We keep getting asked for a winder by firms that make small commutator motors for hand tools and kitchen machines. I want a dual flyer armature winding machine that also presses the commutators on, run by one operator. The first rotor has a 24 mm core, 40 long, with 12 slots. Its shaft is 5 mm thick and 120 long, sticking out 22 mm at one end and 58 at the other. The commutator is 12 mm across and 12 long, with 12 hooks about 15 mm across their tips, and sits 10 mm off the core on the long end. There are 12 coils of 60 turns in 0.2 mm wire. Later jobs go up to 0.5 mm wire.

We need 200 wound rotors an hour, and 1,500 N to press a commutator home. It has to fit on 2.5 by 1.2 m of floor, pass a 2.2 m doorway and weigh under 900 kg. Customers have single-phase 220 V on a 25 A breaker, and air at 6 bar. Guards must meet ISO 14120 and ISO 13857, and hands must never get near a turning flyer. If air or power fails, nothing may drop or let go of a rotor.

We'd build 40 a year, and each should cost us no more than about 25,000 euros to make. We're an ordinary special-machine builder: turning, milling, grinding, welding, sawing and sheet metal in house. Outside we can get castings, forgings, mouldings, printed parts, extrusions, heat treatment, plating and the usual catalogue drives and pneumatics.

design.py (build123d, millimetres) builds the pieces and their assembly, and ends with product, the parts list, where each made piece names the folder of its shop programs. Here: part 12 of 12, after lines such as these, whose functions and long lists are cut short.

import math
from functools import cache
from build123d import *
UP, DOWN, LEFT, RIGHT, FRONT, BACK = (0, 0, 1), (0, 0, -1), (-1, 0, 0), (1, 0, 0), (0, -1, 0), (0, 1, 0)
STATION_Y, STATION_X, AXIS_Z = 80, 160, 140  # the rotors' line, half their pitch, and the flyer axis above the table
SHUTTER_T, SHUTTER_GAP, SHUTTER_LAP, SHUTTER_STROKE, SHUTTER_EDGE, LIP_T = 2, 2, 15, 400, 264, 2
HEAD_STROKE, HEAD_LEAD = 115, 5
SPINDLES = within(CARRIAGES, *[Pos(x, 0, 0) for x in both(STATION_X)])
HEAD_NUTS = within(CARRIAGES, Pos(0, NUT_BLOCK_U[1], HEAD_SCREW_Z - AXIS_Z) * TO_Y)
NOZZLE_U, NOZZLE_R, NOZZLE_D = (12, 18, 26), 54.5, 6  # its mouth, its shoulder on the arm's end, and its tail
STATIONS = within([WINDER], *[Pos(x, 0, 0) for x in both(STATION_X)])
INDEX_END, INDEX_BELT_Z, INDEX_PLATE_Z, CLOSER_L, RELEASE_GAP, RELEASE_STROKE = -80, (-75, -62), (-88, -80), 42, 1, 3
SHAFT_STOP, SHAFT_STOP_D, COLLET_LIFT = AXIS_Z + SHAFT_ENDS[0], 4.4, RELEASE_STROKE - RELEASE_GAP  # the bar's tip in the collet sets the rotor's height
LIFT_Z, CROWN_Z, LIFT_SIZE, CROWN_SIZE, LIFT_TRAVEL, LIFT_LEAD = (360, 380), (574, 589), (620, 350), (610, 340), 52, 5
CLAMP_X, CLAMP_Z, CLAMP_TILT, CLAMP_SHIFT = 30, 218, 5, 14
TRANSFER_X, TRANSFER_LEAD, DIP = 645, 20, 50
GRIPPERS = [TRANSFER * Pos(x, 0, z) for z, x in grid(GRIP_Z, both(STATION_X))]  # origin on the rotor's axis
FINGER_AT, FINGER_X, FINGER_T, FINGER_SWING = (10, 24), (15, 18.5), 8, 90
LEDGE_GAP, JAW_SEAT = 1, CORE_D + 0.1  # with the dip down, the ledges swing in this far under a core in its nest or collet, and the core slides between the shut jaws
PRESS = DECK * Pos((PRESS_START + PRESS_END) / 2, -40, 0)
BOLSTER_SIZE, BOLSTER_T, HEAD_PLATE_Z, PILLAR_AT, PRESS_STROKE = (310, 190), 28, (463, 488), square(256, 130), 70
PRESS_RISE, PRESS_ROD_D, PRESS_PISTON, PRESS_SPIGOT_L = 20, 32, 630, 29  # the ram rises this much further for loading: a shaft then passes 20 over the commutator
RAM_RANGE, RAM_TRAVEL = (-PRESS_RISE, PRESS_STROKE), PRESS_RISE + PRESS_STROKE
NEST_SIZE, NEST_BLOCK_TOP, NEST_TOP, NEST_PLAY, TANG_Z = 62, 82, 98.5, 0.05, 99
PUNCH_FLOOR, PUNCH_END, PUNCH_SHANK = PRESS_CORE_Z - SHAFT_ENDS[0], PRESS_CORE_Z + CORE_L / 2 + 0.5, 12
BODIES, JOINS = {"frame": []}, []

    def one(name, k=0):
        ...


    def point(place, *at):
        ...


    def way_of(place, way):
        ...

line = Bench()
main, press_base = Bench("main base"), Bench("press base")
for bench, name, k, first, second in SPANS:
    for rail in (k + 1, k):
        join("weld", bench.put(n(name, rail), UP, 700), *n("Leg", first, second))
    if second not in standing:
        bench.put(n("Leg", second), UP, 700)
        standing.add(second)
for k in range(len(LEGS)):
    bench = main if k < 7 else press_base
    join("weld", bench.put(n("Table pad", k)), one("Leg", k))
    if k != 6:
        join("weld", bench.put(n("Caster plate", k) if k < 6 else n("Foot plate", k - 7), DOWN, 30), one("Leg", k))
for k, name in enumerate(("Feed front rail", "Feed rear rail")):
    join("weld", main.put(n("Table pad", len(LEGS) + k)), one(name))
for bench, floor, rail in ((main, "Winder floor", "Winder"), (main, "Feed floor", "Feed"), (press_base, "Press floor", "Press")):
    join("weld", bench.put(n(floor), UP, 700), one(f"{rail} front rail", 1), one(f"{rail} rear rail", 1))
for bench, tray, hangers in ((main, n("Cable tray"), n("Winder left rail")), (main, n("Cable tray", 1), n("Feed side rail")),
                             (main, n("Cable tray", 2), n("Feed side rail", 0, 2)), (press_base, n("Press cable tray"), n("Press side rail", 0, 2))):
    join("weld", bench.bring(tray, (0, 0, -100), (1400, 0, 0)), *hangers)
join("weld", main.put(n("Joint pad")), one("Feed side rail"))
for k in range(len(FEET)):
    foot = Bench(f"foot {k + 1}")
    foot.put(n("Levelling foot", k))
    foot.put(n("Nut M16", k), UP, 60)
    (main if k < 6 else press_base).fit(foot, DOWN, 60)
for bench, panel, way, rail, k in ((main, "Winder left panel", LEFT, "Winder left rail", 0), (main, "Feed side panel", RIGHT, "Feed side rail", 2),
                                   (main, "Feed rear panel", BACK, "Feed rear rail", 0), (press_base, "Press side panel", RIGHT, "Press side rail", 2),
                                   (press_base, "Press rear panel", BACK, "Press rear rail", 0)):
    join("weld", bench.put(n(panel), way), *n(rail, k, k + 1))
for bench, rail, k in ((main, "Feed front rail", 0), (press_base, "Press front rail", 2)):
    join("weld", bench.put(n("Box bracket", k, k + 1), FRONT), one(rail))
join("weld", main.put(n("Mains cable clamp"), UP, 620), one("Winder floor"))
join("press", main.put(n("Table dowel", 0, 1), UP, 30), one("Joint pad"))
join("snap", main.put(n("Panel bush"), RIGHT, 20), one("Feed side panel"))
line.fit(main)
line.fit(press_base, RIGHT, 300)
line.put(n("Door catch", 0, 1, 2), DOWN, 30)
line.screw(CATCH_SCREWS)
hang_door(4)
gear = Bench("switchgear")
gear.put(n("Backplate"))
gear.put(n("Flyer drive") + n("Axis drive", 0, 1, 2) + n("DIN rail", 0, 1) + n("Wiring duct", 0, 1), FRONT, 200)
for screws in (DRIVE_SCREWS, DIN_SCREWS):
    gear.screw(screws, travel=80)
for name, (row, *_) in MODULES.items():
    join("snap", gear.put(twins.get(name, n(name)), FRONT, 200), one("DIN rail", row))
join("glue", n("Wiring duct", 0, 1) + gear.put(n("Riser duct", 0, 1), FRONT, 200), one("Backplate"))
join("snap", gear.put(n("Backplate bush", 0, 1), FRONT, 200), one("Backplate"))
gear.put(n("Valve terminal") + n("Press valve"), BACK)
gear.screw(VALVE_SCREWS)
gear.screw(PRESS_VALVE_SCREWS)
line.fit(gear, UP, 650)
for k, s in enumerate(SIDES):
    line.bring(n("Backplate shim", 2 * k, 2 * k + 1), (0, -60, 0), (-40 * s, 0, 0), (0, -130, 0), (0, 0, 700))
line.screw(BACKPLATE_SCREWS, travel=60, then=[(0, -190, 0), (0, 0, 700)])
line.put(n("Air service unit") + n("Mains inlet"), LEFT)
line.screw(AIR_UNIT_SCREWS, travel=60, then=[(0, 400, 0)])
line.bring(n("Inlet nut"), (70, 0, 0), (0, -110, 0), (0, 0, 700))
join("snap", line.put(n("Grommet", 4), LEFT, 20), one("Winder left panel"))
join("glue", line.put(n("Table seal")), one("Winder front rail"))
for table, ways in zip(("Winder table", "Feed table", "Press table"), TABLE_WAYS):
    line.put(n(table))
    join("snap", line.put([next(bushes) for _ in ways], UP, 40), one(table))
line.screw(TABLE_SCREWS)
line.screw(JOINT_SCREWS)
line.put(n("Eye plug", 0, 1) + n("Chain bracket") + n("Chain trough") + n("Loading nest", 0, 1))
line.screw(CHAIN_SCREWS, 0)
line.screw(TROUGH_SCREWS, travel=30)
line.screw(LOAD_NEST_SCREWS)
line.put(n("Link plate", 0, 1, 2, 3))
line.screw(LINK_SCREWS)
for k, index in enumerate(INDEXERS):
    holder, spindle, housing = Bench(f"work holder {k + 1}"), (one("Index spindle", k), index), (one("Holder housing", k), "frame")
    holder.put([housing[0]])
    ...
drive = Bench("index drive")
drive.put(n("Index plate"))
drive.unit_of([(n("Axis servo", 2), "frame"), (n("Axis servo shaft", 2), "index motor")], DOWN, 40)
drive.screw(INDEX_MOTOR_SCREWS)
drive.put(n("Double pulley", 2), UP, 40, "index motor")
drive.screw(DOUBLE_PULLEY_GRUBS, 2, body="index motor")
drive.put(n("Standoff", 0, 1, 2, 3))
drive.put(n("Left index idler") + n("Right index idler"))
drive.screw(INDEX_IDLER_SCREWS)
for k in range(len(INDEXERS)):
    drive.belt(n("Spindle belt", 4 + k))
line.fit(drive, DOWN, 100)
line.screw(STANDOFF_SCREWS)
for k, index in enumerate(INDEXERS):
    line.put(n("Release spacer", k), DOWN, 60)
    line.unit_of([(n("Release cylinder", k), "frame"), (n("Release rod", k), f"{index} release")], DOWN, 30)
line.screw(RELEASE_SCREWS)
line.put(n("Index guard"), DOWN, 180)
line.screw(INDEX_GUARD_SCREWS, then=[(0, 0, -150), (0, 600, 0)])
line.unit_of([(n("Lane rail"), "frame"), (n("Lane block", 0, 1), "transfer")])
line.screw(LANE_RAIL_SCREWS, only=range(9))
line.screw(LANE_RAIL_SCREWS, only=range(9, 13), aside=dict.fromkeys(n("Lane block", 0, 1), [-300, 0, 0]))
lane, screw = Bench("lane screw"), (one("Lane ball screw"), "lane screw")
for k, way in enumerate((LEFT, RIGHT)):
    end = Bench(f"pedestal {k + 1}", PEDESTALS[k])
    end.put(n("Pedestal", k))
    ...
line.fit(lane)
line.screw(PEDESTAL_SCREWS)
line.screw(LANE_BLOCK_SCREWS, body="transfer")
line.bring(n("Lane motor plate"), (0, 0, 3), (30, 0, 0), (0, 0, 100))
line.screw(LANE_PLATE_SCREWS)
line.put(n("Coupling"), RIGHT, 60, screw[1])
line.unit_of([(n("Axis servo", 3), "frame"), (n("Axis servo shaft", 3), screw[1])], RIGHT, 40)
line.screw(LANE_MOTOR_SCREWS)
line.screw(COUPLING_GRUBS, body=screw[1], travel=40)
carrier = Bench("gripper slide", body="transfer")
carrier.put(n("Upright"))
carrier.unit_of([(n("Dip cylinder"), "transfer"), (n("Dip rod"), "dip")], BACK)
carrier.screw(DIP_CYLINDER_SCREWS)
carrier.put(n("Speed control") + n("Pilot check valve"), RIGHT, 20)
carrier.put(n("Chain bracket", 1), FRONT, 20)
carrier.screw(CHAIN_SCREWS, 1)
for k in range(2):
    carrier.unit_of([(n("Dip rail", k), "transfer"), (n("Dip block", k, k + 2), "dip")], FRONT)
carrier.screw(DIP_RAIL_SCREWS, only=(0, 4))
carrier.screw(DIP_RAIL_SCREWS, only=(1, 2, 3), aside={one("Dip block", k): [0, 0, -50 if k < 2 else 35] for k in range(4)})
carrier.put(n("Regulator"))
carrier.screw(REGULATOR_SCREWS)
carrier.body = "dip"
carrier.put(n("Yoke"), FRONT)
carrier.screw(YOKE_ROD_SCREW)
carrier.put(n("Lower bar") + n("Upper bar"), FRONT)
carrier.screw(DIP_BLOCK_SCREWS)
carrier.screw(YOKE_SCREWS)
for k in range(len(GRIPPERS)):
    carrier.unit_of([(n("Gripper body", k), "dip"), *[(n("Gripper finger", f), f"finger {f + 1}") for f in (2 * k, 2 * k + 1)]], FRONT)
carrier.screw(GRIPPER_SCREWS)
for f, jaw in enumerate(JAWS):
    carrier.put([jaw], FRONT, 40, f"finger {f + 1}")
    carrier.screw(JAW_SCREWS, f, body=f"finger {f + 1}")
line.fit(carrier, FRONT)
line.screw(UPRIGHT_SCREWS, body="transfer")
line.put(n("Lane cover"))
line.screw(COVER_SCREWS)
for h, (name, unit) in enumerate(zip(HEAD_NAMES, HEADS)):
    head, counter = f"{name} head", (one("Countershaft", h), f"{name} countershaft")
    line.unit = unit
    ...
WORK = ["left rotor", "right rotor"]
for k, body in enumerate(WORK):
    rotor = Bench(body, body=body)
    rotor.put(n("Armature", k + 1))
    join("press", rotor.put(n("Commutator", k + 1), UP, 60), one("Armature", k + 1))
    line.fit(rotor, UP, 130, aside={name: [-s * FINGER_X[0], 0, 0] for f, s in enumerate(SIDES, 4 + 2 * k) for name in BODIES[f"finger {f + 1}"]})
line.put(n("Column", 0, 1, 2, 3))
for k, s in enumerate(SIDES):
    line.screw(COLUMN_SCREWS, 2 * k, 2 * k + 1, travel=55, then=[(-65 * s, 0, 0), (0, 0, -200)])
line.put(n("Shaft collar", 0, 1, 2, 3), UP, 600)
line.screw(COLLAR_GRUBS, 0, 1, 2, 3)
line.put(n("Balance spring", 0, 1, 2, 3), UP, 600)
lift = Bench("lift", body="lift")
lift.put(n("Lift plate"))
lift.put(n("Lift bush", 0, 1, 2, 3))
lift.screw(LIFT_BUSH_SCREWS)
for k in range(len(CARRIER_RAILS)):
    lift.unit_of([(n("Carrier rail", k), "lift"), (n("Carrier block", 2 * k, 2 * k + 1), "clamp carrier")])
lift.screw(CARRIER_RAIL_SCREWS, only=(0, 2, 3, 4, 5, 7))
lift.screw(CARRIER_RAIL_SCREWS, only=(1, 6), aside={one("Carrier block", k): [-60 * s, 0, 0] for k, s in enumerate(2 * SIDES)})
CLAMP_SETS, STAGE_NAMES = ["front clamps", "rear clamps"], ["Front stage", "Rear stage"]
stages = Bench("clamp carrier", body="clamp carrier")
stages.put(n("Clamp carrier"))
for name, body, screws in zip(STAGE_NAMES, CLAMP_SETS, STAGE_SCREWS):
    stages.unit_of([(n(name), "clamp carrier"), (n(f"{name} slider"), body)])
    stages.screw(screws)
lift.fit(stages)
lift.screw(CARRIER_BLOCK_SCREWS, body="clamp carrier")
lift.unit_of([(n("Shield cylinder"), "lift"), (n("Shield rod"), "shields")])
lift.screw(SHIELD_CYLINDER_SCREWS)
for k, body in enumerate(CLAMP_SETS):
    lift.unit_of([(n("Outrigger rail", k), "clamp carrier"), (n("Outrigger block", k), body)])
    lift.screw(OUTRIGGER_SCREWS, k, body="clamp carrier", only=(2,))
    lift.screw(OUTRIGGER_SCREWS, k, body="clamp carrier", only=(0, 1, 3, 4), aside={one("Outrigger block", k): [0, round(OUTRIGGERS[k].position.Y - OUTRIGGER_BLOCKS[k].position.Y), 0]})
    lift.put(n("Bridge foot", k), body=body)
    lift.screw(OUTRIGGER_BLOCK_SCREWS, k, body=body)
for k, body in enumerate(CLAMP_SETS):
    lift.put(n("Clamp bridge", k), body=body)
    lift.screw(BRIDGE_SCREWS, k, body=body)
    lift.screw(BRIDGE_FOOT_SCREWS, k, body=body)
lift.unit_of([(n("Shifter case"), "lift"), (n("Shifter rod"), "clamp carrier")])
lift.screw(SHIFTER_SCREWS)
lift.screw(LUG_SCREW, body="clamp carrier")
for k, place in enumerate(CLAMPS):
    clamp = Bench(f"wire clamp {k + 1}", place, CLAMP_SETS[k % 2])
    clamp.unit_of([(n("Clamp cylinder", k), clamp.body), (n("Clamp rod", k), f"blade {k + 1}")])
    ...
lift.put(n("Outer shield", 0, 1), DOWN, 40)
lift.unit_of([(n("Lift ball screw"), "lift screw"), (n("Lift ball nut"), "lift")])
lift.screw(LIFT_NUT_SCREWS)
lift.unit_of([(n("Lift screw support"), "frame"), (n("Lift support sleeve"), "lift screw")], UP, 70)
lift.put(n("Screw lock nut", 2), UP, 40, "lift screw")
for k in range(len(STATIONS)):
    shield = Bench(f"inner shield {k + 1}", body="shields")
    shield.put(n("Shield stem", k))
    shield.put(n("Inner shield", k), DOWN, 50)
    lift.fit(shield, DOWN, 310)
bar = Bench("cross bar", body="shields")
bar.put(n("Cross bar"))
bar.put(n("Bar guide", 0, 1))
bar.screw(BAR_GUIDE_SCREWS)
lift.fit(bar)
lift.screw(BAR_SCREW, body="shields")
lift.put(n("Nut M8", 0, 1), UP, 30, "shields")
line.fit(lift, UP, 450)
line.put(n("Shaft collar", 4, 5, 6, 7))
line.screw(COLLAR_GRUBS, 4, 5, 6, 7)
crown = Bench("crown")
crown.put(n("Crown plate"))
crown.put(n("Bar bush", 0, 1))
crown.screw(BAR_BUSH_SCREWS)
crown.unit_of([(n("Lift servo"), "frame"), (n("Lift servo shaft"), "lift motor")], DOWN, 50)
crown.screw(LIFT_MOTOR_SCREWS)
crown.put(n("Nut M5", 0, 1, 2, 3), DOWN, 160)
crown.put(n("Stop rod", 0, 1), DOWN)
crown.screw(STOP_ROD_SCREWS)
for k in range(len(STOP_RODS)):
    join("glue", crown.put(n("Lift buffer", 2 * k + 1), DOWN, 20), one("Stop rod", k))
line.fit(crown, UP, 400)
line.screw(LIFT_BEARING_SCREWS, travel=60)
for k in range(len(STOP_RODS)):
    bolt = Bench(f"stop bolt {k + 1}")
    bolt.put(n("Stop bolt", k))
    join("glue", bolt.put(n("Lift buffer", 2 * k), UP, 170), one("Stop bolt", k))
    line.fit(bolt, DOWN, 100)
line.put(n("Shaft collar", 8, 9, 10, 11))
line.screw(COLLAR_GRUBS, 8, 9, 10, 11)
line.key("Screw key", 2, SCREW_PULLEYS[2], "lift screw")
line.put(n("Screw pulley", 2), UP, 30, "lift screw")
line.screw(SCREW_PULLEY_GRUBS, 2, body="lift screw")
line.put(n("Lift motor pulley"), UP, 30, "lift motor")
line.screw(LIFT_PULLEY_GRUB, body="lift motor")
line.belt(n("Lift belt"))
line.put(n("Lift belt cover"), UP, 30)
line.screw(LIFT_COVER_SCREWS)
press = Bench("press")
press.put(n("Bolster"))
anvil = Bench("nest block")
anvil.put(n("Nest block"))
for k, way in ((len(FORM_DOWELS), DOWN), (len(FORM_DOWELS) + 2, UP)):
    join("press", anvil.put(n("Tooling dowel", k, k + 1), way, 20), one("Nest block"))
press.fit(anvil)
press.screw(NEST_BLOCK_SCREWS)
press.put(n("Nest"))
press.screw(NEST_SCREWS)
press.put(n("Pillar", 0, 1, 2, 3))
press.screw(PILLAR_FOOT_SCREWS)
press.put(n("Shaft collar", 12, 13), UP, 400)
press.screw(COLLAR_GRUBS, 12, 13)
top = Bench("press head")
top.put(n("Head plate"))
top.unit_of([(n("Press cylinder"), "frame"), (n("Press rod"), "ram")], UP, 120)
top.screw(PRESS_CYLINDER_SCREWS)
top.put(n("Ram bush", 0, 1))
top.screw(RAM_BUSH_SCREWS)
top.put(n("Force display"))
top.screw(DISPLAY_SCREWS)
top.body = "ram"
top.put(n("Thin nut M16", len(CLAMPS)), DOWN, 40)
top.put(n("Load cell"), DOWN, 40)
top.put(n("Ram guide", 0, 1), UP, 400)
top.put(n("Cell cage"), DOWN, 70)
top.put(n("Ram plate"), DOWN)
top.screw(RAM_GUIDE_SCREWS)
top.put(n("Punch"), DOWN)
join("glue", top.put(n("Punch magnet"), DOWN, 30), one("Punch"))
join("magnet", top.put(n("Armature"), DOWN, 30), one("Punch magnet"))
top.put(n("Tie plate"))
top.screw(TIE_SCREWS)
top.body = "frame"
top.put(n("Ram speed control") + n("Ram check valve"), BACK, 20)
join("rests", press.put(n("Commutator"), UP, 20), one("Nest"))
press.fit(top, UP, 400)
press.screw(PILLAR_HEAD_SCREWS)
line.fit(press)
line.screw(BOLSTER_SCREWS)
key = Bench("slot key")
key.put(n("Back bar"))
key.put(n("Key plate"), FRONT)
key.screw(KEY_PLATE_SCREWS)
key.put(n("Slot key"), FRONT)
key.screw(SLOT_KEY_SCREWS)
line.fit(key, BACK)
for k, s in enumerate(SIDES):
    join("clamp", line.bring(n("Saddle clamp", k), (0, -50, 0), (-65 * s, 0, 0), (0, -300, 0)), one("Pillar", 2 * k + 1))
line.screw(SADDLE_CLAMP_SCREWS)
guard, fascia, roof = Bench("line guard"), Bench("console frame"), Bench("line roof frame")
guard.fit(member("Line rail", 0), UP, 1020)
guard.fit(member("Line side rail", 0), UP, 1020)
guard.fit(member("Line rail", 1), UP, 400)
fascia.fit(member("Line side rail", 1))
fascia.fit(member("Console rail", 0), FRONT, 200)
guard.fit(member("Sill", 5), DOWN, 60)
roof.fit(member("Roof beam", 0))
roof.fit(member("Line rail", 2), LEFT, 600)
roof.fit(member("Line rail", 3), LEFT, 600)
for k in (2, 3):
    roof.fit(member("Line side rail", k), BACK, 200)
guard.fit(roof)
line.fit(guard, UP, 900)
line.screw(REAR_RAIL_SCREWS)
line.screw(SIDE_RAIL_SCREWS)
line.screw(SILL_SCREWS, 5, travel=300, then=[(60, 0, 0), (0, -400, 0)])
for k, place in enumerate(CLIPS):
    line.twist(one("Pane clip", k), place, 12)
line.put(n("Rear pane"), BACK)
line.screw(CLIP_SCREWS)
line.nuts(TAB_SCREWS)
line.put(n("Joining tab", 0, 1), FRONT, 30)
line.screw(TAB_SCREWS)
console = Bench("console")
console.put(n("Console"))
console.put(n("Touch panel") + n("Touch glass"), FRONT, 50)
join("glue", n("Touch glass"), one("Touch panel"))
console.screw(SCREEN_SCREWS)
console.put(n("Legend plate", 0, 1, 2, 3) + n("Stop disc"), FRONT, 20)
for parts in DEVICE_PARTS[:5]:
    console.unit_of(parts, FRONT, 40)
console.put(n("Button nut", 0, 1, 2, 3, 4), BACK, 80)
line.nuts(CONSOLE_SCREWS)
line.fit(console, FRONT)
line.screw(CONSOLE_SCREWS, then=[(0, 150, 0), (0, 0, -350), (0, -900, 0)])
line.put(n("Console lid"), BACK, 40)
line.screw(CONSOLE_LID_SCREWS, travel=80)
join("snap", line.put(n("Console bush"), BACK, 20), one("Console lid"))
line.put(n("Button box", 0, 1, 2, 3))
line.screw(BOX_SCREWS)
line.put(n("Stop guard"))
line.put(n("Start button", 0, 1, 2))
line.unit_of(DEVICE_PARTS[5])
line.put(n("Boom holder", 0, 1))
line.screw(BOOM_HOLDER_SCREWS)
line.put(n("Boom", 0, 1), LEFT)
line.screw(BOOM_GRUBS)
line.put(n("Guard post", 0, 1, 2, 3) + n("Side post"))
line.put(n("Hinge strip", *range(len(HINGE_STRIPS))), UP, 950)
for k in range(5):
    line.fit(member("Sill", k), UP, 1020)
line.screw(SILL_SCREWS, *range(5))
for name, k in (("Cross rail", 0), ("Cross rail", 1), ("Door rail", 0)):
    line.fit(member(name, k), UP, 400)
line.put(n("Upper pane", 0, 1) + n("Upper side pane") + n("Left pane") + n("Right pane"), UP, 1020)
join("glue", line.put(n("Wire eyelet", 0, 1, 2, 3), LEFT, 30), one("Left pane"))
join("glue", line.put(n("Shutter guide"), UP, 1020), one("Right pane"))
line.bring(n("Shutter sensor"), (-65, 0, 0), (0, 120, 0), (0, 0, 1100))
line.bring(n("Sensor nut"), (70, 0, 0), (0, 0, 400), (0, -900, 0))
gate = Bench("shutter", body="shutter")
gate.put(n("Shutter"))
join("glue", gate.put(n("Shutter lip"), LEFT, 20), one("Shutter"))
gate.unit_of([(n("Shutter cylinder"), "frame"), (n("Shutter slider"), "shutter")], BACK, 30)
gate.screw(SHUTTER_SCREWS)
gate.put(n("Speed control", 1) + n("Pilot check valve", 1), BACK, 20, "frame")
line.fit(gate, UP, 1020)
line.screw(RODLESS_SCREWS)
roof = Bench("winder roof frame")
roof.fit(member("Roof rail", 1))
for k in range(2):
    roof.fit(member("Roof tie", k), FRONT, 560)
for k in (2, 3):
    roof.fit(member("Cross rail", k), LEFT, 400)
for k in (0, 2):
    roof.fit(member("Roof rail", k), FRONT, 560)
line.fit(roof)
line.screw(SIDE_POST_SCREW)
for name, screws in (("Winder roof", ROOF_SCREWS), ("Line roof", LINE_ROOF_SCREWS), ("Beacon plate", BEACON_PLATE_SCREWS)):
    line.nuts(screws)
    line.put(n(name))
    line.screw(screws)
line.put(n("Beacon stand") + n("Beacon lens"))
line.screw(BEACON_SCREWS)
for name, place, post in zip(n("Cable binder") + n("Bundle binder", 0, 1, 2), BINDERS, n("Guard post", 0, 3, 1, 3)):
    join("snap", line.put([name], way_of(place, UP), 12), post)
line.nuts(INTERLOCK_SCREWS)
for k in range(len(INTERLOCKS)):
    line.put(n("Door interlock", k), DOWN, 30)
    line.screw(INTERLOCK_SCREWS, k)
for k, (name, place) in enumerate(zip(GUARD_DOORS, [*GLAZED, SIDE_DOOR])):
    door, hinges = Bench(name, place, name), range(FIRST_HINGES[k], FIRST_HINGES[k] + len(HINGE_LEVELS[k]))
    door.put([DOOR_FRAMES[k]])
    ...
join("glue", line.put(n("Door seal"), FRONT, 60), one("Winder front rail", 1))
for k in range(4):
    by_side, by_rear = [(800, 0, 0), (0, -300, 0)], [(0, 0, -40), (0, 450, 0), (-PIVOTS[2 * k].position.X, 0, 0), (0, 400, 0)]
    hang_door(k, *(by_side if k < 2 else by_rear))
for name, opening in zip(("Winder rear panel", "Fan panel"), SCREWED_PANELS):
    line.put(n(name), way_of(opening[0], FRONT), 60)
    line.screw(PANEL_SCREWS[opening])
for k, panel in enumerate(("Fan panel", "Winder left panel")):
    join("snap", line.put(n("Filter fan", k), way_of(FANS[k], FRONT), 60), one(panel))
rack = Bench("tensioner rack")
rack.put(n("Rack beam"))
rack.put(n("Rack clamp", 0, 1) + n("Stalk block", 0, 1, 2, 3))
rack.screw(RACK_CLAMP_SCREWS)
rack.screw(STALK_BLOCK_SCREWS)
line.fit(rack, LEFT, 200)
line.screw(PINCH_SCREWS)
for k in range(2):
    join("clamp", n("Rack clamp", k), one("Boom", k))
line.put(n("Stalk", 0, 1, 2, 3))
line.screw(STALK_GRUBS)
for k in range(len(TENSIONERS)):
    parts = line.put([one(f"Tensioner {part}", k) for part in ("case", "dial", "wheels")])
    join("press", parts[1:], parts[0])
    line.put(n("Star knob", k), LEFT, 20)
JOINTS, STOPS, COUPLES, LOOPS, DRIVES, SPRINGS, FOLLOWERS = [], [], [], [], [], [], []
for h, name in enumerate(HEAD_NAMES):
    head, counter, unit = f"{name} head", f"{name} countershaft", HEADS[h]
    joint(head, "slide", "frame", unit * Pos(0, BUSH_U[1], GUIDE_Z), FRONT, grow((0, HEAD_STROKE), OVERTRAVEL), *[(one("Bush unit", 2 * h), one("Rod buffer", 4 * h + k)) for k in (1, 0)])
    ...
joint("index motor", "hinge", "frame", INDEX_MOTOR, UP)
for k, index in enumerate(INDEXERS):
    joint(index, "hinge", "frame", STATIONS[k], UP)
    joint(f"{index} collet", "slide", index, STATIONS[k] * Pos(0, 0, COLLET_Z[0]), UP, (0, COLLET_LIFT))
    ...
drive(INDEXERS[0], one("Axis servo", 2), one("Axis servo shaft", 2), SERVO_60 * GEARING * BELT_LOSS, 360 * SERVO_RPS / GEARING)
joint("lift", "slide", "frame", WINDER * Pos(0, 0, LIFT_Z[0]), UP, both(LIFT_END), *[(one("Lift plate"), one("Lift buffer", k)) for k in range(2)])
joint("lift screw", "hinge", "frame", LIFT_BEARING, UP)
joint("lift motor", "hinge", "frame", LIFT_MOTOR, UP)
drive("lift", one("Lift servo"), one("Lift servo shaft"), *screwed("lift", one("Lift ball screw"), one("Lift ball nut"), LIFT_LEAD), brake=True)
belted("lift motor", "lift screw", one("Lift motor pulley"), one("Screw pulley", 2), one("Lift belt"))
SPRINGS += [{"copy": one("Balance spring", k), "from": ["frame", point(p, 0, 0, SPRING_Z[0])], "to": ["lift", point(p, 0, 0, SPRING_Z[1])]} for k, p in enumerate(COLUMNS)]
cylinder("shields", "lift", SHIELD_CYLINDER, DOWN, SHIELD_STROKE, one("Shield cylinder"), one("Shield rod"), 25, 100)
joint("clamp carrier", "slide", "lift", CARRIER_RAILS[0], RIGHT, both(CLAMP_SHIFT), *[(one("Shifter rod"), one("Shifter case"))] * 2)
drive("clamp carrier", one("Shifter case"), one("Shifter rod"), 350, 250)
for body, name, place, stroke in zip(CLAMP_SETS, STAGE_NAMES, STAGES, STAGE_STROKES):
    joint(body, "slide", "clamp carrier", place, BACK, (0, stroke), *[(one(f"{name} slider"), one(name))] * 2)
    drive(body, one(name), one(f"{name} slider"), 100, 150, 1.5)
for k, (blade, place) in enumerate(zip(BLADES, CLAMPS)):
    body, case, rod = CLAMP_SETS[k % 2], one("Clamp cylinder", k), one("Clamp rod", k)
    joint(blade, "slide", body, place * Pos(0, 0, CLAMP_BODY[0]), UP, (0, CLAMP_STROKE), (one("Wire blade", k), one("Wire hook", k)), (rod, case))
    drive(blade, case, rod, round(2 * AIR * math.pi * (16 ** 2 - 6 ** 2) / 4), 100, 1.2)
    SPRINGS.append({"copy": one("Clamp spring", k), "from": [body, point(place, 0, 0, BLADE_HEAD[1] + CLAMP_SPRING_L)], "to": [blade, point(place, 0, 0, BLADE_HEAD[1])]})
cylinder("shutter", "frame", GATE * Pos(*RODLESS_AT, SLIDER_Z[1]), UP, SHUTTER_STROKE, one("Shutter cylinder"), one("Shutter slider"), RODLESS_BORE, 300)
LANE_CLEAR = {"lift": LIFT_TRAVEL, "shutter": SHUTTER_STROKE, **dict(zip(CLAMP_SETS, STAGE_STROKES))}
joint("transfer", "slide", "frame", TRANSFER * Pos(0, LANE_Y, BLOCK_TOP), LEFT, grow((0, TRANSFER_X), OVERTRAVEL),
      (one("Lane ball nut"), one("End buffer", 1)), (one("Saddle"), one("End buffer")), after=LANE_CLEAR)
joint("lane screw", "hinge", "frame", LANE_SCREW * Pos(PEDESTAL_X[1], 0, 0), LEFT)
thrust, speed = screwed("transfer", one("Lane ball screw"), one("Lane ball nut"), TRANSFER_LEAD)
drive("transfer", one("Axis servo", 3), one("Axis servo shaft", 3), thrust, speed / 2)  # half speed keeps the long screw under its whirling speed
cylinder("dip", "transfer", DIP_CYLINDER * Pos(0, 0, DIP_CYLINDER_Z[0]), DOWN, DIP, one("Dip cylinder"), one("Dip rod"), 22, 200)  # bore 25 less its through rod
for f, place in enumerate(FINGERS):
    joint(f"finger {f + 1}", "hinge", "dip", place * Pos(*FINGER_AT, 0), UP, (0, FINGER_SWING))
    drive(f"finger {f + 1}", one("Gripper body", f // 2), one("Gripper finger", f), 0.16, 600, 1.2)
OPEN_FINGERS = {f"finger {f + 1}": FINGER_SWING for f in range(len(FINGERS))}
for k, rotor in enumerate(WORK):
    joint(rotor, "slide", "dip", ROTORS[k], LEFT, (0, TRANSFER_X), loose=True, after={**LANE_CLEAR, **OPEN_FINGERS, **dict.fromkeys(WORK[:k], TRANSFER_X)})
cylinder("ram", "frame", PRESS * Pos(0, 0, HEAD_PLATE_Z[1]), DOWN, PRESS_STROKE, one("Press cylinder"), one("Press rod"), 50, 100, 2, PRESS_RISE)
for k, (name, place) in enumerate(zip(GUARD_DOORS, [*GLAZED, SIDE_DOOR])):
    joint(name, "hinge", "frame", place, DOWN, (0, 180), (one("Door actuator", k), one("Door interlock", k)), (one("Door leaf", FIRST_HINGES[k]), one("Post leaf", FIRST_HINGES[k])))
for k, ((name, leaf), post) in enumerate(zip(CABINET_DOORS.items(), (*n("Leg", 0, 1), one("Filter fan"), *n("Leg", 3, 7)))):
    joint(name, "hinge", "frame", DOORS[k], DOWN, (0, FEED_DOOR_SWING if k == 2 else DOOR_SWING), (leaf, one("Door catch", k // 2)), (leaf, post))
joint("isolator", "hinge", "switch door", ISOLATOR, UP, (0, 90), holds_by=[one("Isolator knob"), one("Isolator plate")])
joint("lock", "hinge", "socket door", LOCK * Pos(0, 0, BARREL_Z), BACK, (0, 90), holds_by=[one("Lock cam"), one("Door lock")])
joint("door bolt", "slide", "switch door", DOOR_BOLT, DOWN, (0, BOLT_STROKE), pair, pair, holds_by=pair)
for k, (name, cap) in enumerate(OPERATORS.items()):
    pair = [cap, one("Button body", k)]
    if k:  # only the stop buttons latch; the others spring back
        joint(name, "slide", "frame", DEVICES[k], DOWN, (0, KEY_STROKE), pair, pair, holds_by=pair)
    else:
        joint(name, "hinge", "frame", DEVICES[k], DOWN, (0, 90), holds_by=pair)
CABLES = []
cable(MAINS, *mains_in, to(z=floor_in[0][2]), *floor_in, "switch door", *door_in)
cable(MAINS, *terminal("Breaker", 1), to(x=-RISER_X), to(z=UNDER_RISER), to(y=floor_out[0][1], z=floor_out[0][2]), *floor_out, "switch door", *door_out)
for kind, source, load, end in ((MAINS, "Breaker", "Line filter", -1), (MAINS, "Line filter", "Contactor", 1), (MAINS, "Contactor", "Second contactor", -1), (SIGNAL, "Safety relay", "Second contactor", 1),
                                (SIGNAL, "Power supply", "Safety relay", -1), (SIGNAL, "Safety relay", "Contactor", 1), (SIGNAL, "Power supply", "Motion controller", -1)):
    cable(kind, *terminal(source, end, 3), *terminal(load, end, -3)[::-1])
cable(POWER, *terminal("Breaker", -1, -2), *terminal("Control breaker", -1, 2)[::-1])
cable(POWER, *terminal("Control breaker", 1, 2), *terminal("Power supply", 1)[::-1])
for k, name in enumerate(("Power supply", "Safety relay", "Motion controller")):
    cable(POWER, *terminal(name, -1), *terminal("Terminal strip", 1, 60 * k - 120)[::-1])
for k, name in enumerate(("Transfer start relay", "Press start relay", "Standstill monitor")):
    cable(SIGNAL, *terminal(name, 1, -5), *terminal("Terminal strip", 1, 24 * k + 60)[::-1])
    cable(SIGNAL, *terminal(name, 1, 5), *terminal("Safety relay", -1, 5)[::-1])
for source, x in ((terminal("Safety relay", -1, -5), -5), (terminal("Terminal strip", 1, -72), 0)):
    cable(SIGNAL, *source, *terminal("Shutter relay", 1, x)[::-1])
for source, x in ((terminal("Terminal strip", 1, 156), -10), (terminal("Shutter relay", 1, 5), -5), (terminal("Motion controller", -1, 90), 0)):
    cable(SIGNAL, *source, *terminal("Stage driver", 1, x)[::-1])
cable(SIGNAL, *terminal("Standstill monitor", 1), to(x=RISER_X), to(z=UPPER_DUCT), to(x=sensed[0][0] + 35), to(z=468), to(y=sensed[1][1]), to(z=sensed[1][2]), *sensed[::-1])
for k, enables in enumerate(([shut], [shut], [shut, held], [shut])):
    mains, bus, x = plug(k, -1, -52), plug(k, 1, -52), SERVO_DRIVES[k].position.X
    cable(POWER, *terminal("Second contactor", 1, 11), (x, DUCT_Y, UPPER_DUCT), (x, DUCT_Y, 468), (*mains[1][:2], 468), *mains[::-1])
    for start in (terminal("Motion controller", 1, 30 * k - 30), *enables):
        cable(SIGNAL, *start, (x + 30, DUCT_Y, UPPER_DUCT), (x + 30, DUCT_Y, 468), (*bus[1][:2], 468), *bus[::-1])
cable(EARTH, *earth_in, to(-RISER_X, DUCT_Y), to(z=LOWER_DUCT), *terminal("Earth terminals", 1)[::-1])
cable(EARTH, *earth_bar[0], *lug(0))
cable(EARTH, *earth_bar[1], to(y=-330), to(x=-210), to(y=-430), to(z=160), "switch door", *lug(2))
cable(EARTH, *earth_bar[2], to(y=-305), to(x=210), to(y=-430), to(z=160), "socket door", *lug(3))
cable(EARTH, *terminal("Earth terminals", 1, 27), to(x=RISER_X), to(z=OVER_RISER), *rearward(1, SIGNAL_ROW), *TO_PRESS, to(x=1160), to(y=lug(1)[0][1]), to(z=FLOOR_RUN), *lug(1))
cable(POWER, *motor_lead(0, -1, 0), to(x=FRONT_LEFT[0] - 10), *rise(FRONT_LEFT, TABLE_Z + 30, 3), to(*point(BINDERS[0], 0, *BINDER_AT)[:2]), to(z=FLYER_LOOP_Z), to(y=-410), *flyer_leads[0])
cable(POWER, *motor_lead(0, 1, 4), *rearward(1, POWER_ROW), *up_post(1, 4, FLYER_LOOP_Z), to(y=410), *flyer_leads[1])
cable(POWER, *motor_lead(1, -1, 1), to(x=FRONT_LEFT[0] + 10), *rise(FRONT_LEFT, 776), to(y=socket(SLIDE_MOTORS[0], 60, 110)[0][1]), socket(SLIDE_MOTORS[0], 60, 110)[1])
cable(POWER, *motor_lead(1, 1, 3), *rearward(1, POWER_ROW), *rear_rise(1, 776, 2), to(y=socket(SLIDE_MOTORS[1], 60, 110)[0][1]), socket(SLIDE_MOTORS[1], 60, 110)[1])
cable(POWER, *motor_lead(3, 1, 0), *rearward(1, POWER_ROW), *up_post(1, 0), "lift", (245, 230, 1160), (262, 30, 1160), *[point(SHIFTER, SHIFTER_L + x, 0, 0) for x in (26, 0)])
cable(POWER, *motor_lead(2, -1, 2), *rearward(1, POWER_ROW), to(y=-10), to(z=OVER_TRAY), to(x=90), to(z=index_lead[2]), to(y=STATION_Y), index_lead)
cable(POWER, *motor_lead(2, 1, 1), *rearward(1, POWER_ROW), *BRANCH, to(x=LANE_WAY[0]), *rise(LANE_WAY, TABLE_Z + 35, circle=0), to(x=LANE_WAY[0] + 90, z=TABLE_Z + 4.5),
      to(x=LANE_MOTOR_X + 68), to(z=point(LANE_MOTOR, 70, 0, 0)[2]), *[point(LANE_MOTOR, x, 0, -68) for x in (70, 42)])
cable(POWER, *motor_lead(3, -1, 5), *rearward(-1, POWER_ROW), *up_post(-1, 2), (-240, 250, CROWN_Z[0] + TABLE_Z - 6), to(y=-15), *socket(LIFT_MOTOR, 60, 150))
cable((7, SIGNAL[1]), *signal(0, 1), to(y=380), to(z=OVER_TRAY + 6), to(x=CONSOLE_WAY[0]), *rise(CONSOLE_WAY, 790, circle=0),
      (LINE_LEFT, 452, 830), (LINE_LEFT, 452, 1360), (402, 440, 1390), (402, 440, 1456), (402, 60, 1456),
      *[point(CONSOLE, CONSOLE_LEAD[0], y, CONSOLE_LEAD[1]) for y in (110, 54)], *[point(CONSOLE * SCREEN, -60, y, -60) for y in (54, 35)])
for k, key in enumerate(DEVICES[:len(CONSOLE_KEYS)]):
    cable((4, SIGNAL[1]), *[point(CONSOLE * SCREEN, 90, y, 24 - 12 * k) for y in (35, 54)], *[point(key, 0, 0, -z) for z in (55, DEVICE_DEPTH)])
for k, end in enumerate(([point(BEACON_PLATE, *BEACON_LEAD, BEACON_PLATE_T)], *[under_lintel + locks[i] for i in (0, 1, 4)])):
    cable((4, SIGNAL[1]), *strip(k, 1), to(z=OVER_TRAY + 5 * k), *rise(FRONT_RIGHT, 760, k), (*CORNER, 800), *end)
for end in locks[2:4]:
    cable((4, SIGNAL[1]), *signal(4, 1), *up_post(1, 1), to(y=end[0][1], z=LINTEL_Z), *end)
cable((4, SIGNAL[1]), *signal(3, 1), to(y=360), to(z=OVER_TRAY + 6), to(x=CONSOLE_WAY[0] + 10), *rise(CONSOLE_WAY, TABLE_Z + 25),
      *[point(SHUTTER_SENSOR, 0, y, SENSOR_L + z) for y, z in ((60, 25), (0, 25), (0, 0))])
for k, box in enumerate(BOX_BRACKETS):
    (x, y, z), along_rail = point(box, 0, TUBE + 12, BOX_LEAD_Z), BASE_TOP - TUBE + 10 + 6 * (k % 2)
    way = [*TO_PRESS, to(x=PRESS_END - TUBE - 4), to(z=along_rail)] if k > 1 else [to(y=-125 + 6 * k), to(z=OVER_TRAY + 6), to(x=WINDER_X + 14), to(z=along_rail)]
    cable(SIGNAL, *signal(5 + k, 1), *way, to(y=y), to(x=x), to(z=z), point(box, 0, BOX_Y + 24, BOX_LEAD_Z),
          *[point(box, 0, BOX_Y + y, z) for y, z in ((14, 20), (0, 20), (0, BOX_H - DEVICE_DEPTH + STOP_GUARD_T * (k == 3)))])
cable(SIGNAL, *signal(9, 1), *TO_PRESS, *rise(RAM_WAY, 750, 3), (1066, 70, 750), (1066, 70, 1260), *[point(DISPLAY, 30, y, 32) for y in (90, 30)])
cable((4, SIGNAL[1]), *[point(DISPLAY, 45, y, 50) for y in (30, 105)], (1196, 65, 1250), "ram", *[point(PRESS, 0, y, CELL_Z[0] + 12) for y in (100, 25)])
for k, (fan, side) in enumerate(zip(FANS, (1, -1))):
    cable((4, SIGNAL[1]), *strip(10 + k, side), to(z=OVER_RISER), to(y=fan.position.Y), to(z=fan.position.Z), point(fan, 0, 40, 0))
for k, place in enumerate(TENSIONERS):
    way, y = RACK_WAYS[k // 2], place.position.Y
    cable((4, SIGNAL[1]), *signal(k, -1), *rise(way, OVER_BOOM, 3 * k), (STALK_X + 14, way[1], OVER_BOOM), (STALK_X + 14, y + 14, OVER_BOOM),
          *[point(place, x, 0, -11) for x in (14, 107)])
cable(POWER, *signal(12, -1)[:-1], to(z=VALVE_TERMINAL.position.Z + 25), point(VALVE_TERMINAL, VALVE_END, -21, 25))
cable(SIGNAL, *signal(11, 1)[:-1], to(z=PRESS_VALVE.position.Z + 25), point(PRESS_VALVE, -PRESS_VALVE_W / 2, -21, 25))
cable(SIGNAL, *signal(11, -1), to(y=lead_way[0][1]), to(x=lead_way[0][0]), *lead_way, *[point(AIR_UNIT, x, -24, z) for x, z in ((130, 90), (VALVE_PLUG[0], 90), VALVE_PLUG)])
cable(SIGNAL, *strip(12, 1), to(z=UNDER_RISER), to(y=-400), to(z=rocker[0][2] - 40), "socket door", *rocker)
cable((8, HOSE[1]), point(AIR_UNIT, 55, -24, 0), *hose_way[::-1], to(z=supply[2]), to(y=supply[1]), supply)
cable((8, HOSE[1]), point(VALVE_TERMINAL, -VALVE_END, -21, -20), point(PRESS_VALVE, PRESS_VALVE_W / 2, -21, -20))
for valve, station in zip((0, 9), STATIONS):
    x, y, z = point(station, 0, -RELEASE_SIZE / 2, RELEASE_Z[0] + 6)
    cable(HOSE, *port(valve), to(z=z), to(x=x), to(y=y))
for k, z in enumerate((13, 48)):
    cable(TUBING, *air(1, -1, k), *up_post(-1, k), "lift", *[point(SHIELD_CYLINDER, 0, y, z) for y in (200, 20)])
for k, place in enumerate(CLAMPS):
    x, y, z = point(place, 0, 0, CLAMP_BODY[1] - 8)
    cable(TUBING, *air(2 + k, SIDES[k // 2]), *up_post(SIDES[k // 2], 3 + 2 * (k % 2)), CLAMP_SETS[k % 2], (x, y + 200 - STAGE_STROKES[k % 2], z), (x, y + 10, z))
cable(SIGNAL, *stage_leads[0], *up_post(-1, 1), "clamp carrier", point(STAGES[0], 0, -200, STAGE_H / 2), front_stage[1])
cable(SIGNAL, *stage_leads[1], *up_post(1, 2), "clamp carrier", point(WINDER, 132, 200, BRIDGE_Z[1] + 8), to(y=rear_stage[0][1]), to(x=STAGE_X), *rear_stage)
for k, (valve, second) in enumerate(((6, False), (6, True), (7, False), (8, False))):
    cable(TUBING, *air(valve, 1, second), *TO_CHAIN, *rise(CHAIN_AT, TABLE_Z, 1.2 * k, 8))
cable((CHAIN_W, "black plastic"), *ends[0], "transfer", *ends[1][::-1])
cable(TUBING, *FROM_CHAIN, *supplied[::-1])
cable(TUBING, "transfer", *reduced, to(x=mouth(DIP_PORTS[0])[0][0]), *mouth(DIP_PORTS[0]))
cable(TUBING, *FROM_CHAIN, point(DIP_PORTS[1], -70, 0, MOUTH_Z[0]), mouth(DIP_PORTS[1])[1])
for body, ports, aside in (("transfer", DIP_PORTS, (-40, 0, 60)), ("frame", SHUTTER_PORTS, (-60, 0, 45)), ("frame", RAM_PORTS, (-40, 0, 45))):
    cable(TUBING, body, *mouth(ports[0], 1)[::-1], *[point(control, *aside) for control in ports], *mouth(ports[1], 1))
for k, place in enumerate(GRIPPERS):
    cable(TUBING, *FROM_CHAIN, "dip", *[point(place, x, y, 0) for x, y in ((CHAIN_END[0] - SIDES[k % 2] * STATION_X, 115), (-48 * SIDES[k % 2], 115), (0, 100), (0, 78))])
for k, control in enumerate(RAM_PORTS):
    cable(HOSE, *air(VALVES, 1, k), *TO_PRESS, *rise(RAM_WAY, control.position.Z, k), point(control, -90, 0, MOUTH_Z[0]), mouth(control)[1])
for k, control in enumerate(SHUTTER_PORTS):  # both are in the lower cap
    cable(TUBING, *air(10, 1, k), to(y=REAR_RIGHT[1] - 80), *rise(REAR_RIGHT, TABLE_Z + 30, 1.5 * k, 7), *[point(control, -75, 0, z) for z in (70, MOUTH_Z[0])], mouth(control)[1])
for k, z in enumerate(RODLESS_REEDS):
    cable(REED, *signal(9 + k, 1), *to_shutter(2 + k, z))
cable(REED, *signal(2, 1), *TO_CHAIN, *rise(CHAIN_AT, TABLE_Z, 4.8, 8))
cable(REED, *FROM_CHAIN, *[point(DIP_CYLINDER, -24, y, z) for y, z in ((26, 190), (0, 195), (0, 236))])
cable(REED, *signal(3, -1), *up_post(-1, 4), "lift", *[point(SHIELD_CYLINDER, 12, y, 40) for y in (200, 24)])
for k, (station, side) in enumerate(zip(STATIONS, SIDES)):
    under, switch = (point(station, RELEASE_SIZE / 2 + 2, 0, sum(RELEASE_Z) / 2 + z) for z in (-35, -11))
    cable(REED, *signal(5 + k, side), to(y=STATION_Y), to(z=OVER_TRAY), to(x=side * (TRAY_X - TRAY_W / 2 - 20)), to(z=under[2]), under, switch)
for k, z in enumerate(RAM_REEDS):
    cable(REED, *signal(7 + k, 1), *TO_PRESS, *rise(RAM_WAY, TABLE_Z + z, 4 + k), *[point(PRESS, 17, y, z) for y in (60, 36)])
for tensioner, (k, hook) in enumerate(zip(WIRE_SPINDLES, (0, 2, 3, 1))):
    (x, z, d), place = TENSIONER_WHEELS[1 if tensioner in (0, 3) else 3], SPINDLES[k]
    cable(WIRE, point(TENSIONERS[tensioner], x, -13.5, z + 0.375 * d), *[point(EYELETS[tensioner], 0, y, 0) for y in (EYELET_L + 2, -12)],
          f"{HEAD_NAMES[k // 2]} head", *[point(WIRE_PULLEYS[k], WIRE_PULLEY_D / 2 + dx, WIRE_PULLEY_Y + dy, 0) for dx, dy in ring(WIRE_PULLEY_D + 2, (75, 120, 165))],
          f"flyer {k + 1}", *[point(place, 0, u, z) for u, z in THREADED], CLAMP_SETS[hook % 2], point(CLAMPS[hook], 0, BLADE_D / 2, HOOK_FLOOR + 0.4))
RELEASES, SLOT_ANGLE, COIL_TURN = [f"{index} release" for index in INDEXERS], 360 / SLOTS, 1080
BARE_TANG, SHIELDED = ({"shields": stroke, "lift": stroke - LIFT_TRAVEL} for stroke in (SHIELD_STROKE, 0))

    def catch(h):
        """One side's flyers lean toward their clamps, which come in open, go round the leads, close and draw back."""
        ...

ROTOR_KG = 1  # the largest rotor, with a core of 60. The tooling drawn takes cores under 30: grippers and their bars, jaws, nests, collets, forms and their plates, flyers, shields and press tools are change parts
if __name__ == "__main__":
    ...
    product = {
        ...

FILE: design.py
        "bodies": BODIES,
        "joins": JOINS,
        "joints": JOINTS,
        "stops": STOPS,
        "loops": LOOPS,
        "couples": COUPLES,
        "followers": FOLLOWERS,
        "bends": [[one("Shutter lip"), one("Lane ball screw")]],
        "springs": SPRINGS,
        "cables": CABLES,
        "drives": DRIVES,
        "tools": [*[{"on": one("Collet", k), "at": point(p, 0, 0, AXIS_Z), "payload_kg": ROTOR_KG} for k, p in enumerate(STATIONS)],
                  *[{"on": one("Gripper body", k), "at": point(GRIPPERS[k]), "payload_kg": ROTOR_KG} for k in range(2)],
                  {"on": one("Punch"), "at": point(PRESS, 0, 0, PUNCH_FLOOR), "payload_kg": ROTOR_KG}],
        "order": line.steps,
        "show": [
            {"move": {**LANE_CLEAR, "shutter": 0, "ram": PRESS_STROKE, **dict.fromkeys(RELEASES, RELEASE_STROKE)}, "seconds": 0.6},
            {"move": {"shutter": SHUTTER_STROKE, "ram": -PRESS_RISE}, "seconds": 0.4},
            {"move": {"transfer": TRANSFER_X}, "seconds": 1},
            {"move": {"dip": DIP - LEDGE_GAP - COLLET_LIFT}, "seconds": 0.3},
            {"move": dict.fromkeys(list(OPEN_FINGERS)[4:], FINGER_SWING), "seconds": 0.15},
            {"move": {**dict.fromkeys(RELEASES, 0), "dip": DIP - LEDGE_GAP}, "seconds": 0.1},
            {"move": OPEN_FINGERS, "seconds": 0.15},
            {"move": {"transfer": 0, **dict.fromkeys(WORK, TRANSFER_X)}, "seconds": 1},
            {"move": {"shutter": 0}, "seconds": 0.3},
            {"move": {**dict.fromkeys(CLAMP_SETS, 0), "left index": SLOT_ANGLE / 2}, "seconds": 0.3},
            {"move": {"front head": HEAD_STROKE, "rear head": HEAD_STROKE, **SHIELDED}, "seconds": 0.5},
            {"move": {"flyer 1": COIL_TURN, "flyer 3": COIL_TURN}, "seconds": 0.8, "steady": True},
            {"move": {"left index": SLOT_ANGLE, **BARE_TANG}, "seconds": 0.2},
            {"move": {"left index": 1.5 * SLOT_ANGLE, **SHIELDED}, "seconds": 0.1},
            {"move": {"flyer 1": 2 * COIL_TURN, "flyer 3": 2 * COIL_TURN}, "seconds": 0.8, "steady": True},
            {"move": {"left index": 2 * SLOT_ANGLE, **BARE_TANG}, "seconds": 0.2},
            *catch(0), *catch(1),
            {"move": {"clamp carrier": CLAMP_SHIFT}, "seconds": 0.15},
            {"move": {"front head": 0, "rear head": 0, "lift": LIFT_TRAVEL, "clamp carrier": 0}, "seconds": 0.5},
            {"move": {"front left door": 100, "front right door": 100}, "seconds": 0.6},
        ],
        "spec": {
            "grams": 800000,
            "size": [2235, 1045, 1966],
            "volts": 220, "watts": 3900,
            "mates": [[one("Guard post"), "slot I8"], [one("Slide motor plate"), "servo 60 input"], [one("Flyer motor plate"), "servo 80 input"],
                      [one("Nut block"), "nut housing 16", point(HEAD_NUTS[0]), way_of(HEAD_NUTS[0], UP)],
                      [one("Console"), "22 hole"], [one("Spindle housing"), "housing seat 6004"], [one("Flyer spindle"), "shaft seat 6004"], [one("Head plate"), "ISO mounting 50"],
                      [one("Guide rod"), "rod LM20"], [one("Feed table"), "rail bed 20"], [one("Winder table"), "BK 12 base"], [one("Air service unit"), "G1/4 port"]],
            "work": [{"drive": "ram", "by": "fluid", "out": "ram", "travel": RAM_TRAVEL, "newtons": 1500, "rated": 1960},
                     {"drive": "front head", "by": "motor", "out": "front head", "travel": HEAD_STROKE, "newtons": 100, "rated": 840},
                     {"drive": "transfer", "by": "motor", "out": "transfer", "travel": TRANSFER_X, "newtons": 50, "rated": 350}],
            "loads": [{"on": one("Nest"), "newtons": 1960, "way": list(DOWN), "at": point(PRESS, 0, 0, NEST_TOP)},
                      {"on": one("Flyer"), "newtons": 40, "way": list(DOWN), "at": point(SPINDLES[0], 0, NOZZLE_U[1], NOZZLE_R)}],  # twice the pull of 0.65 wire
        },
    }
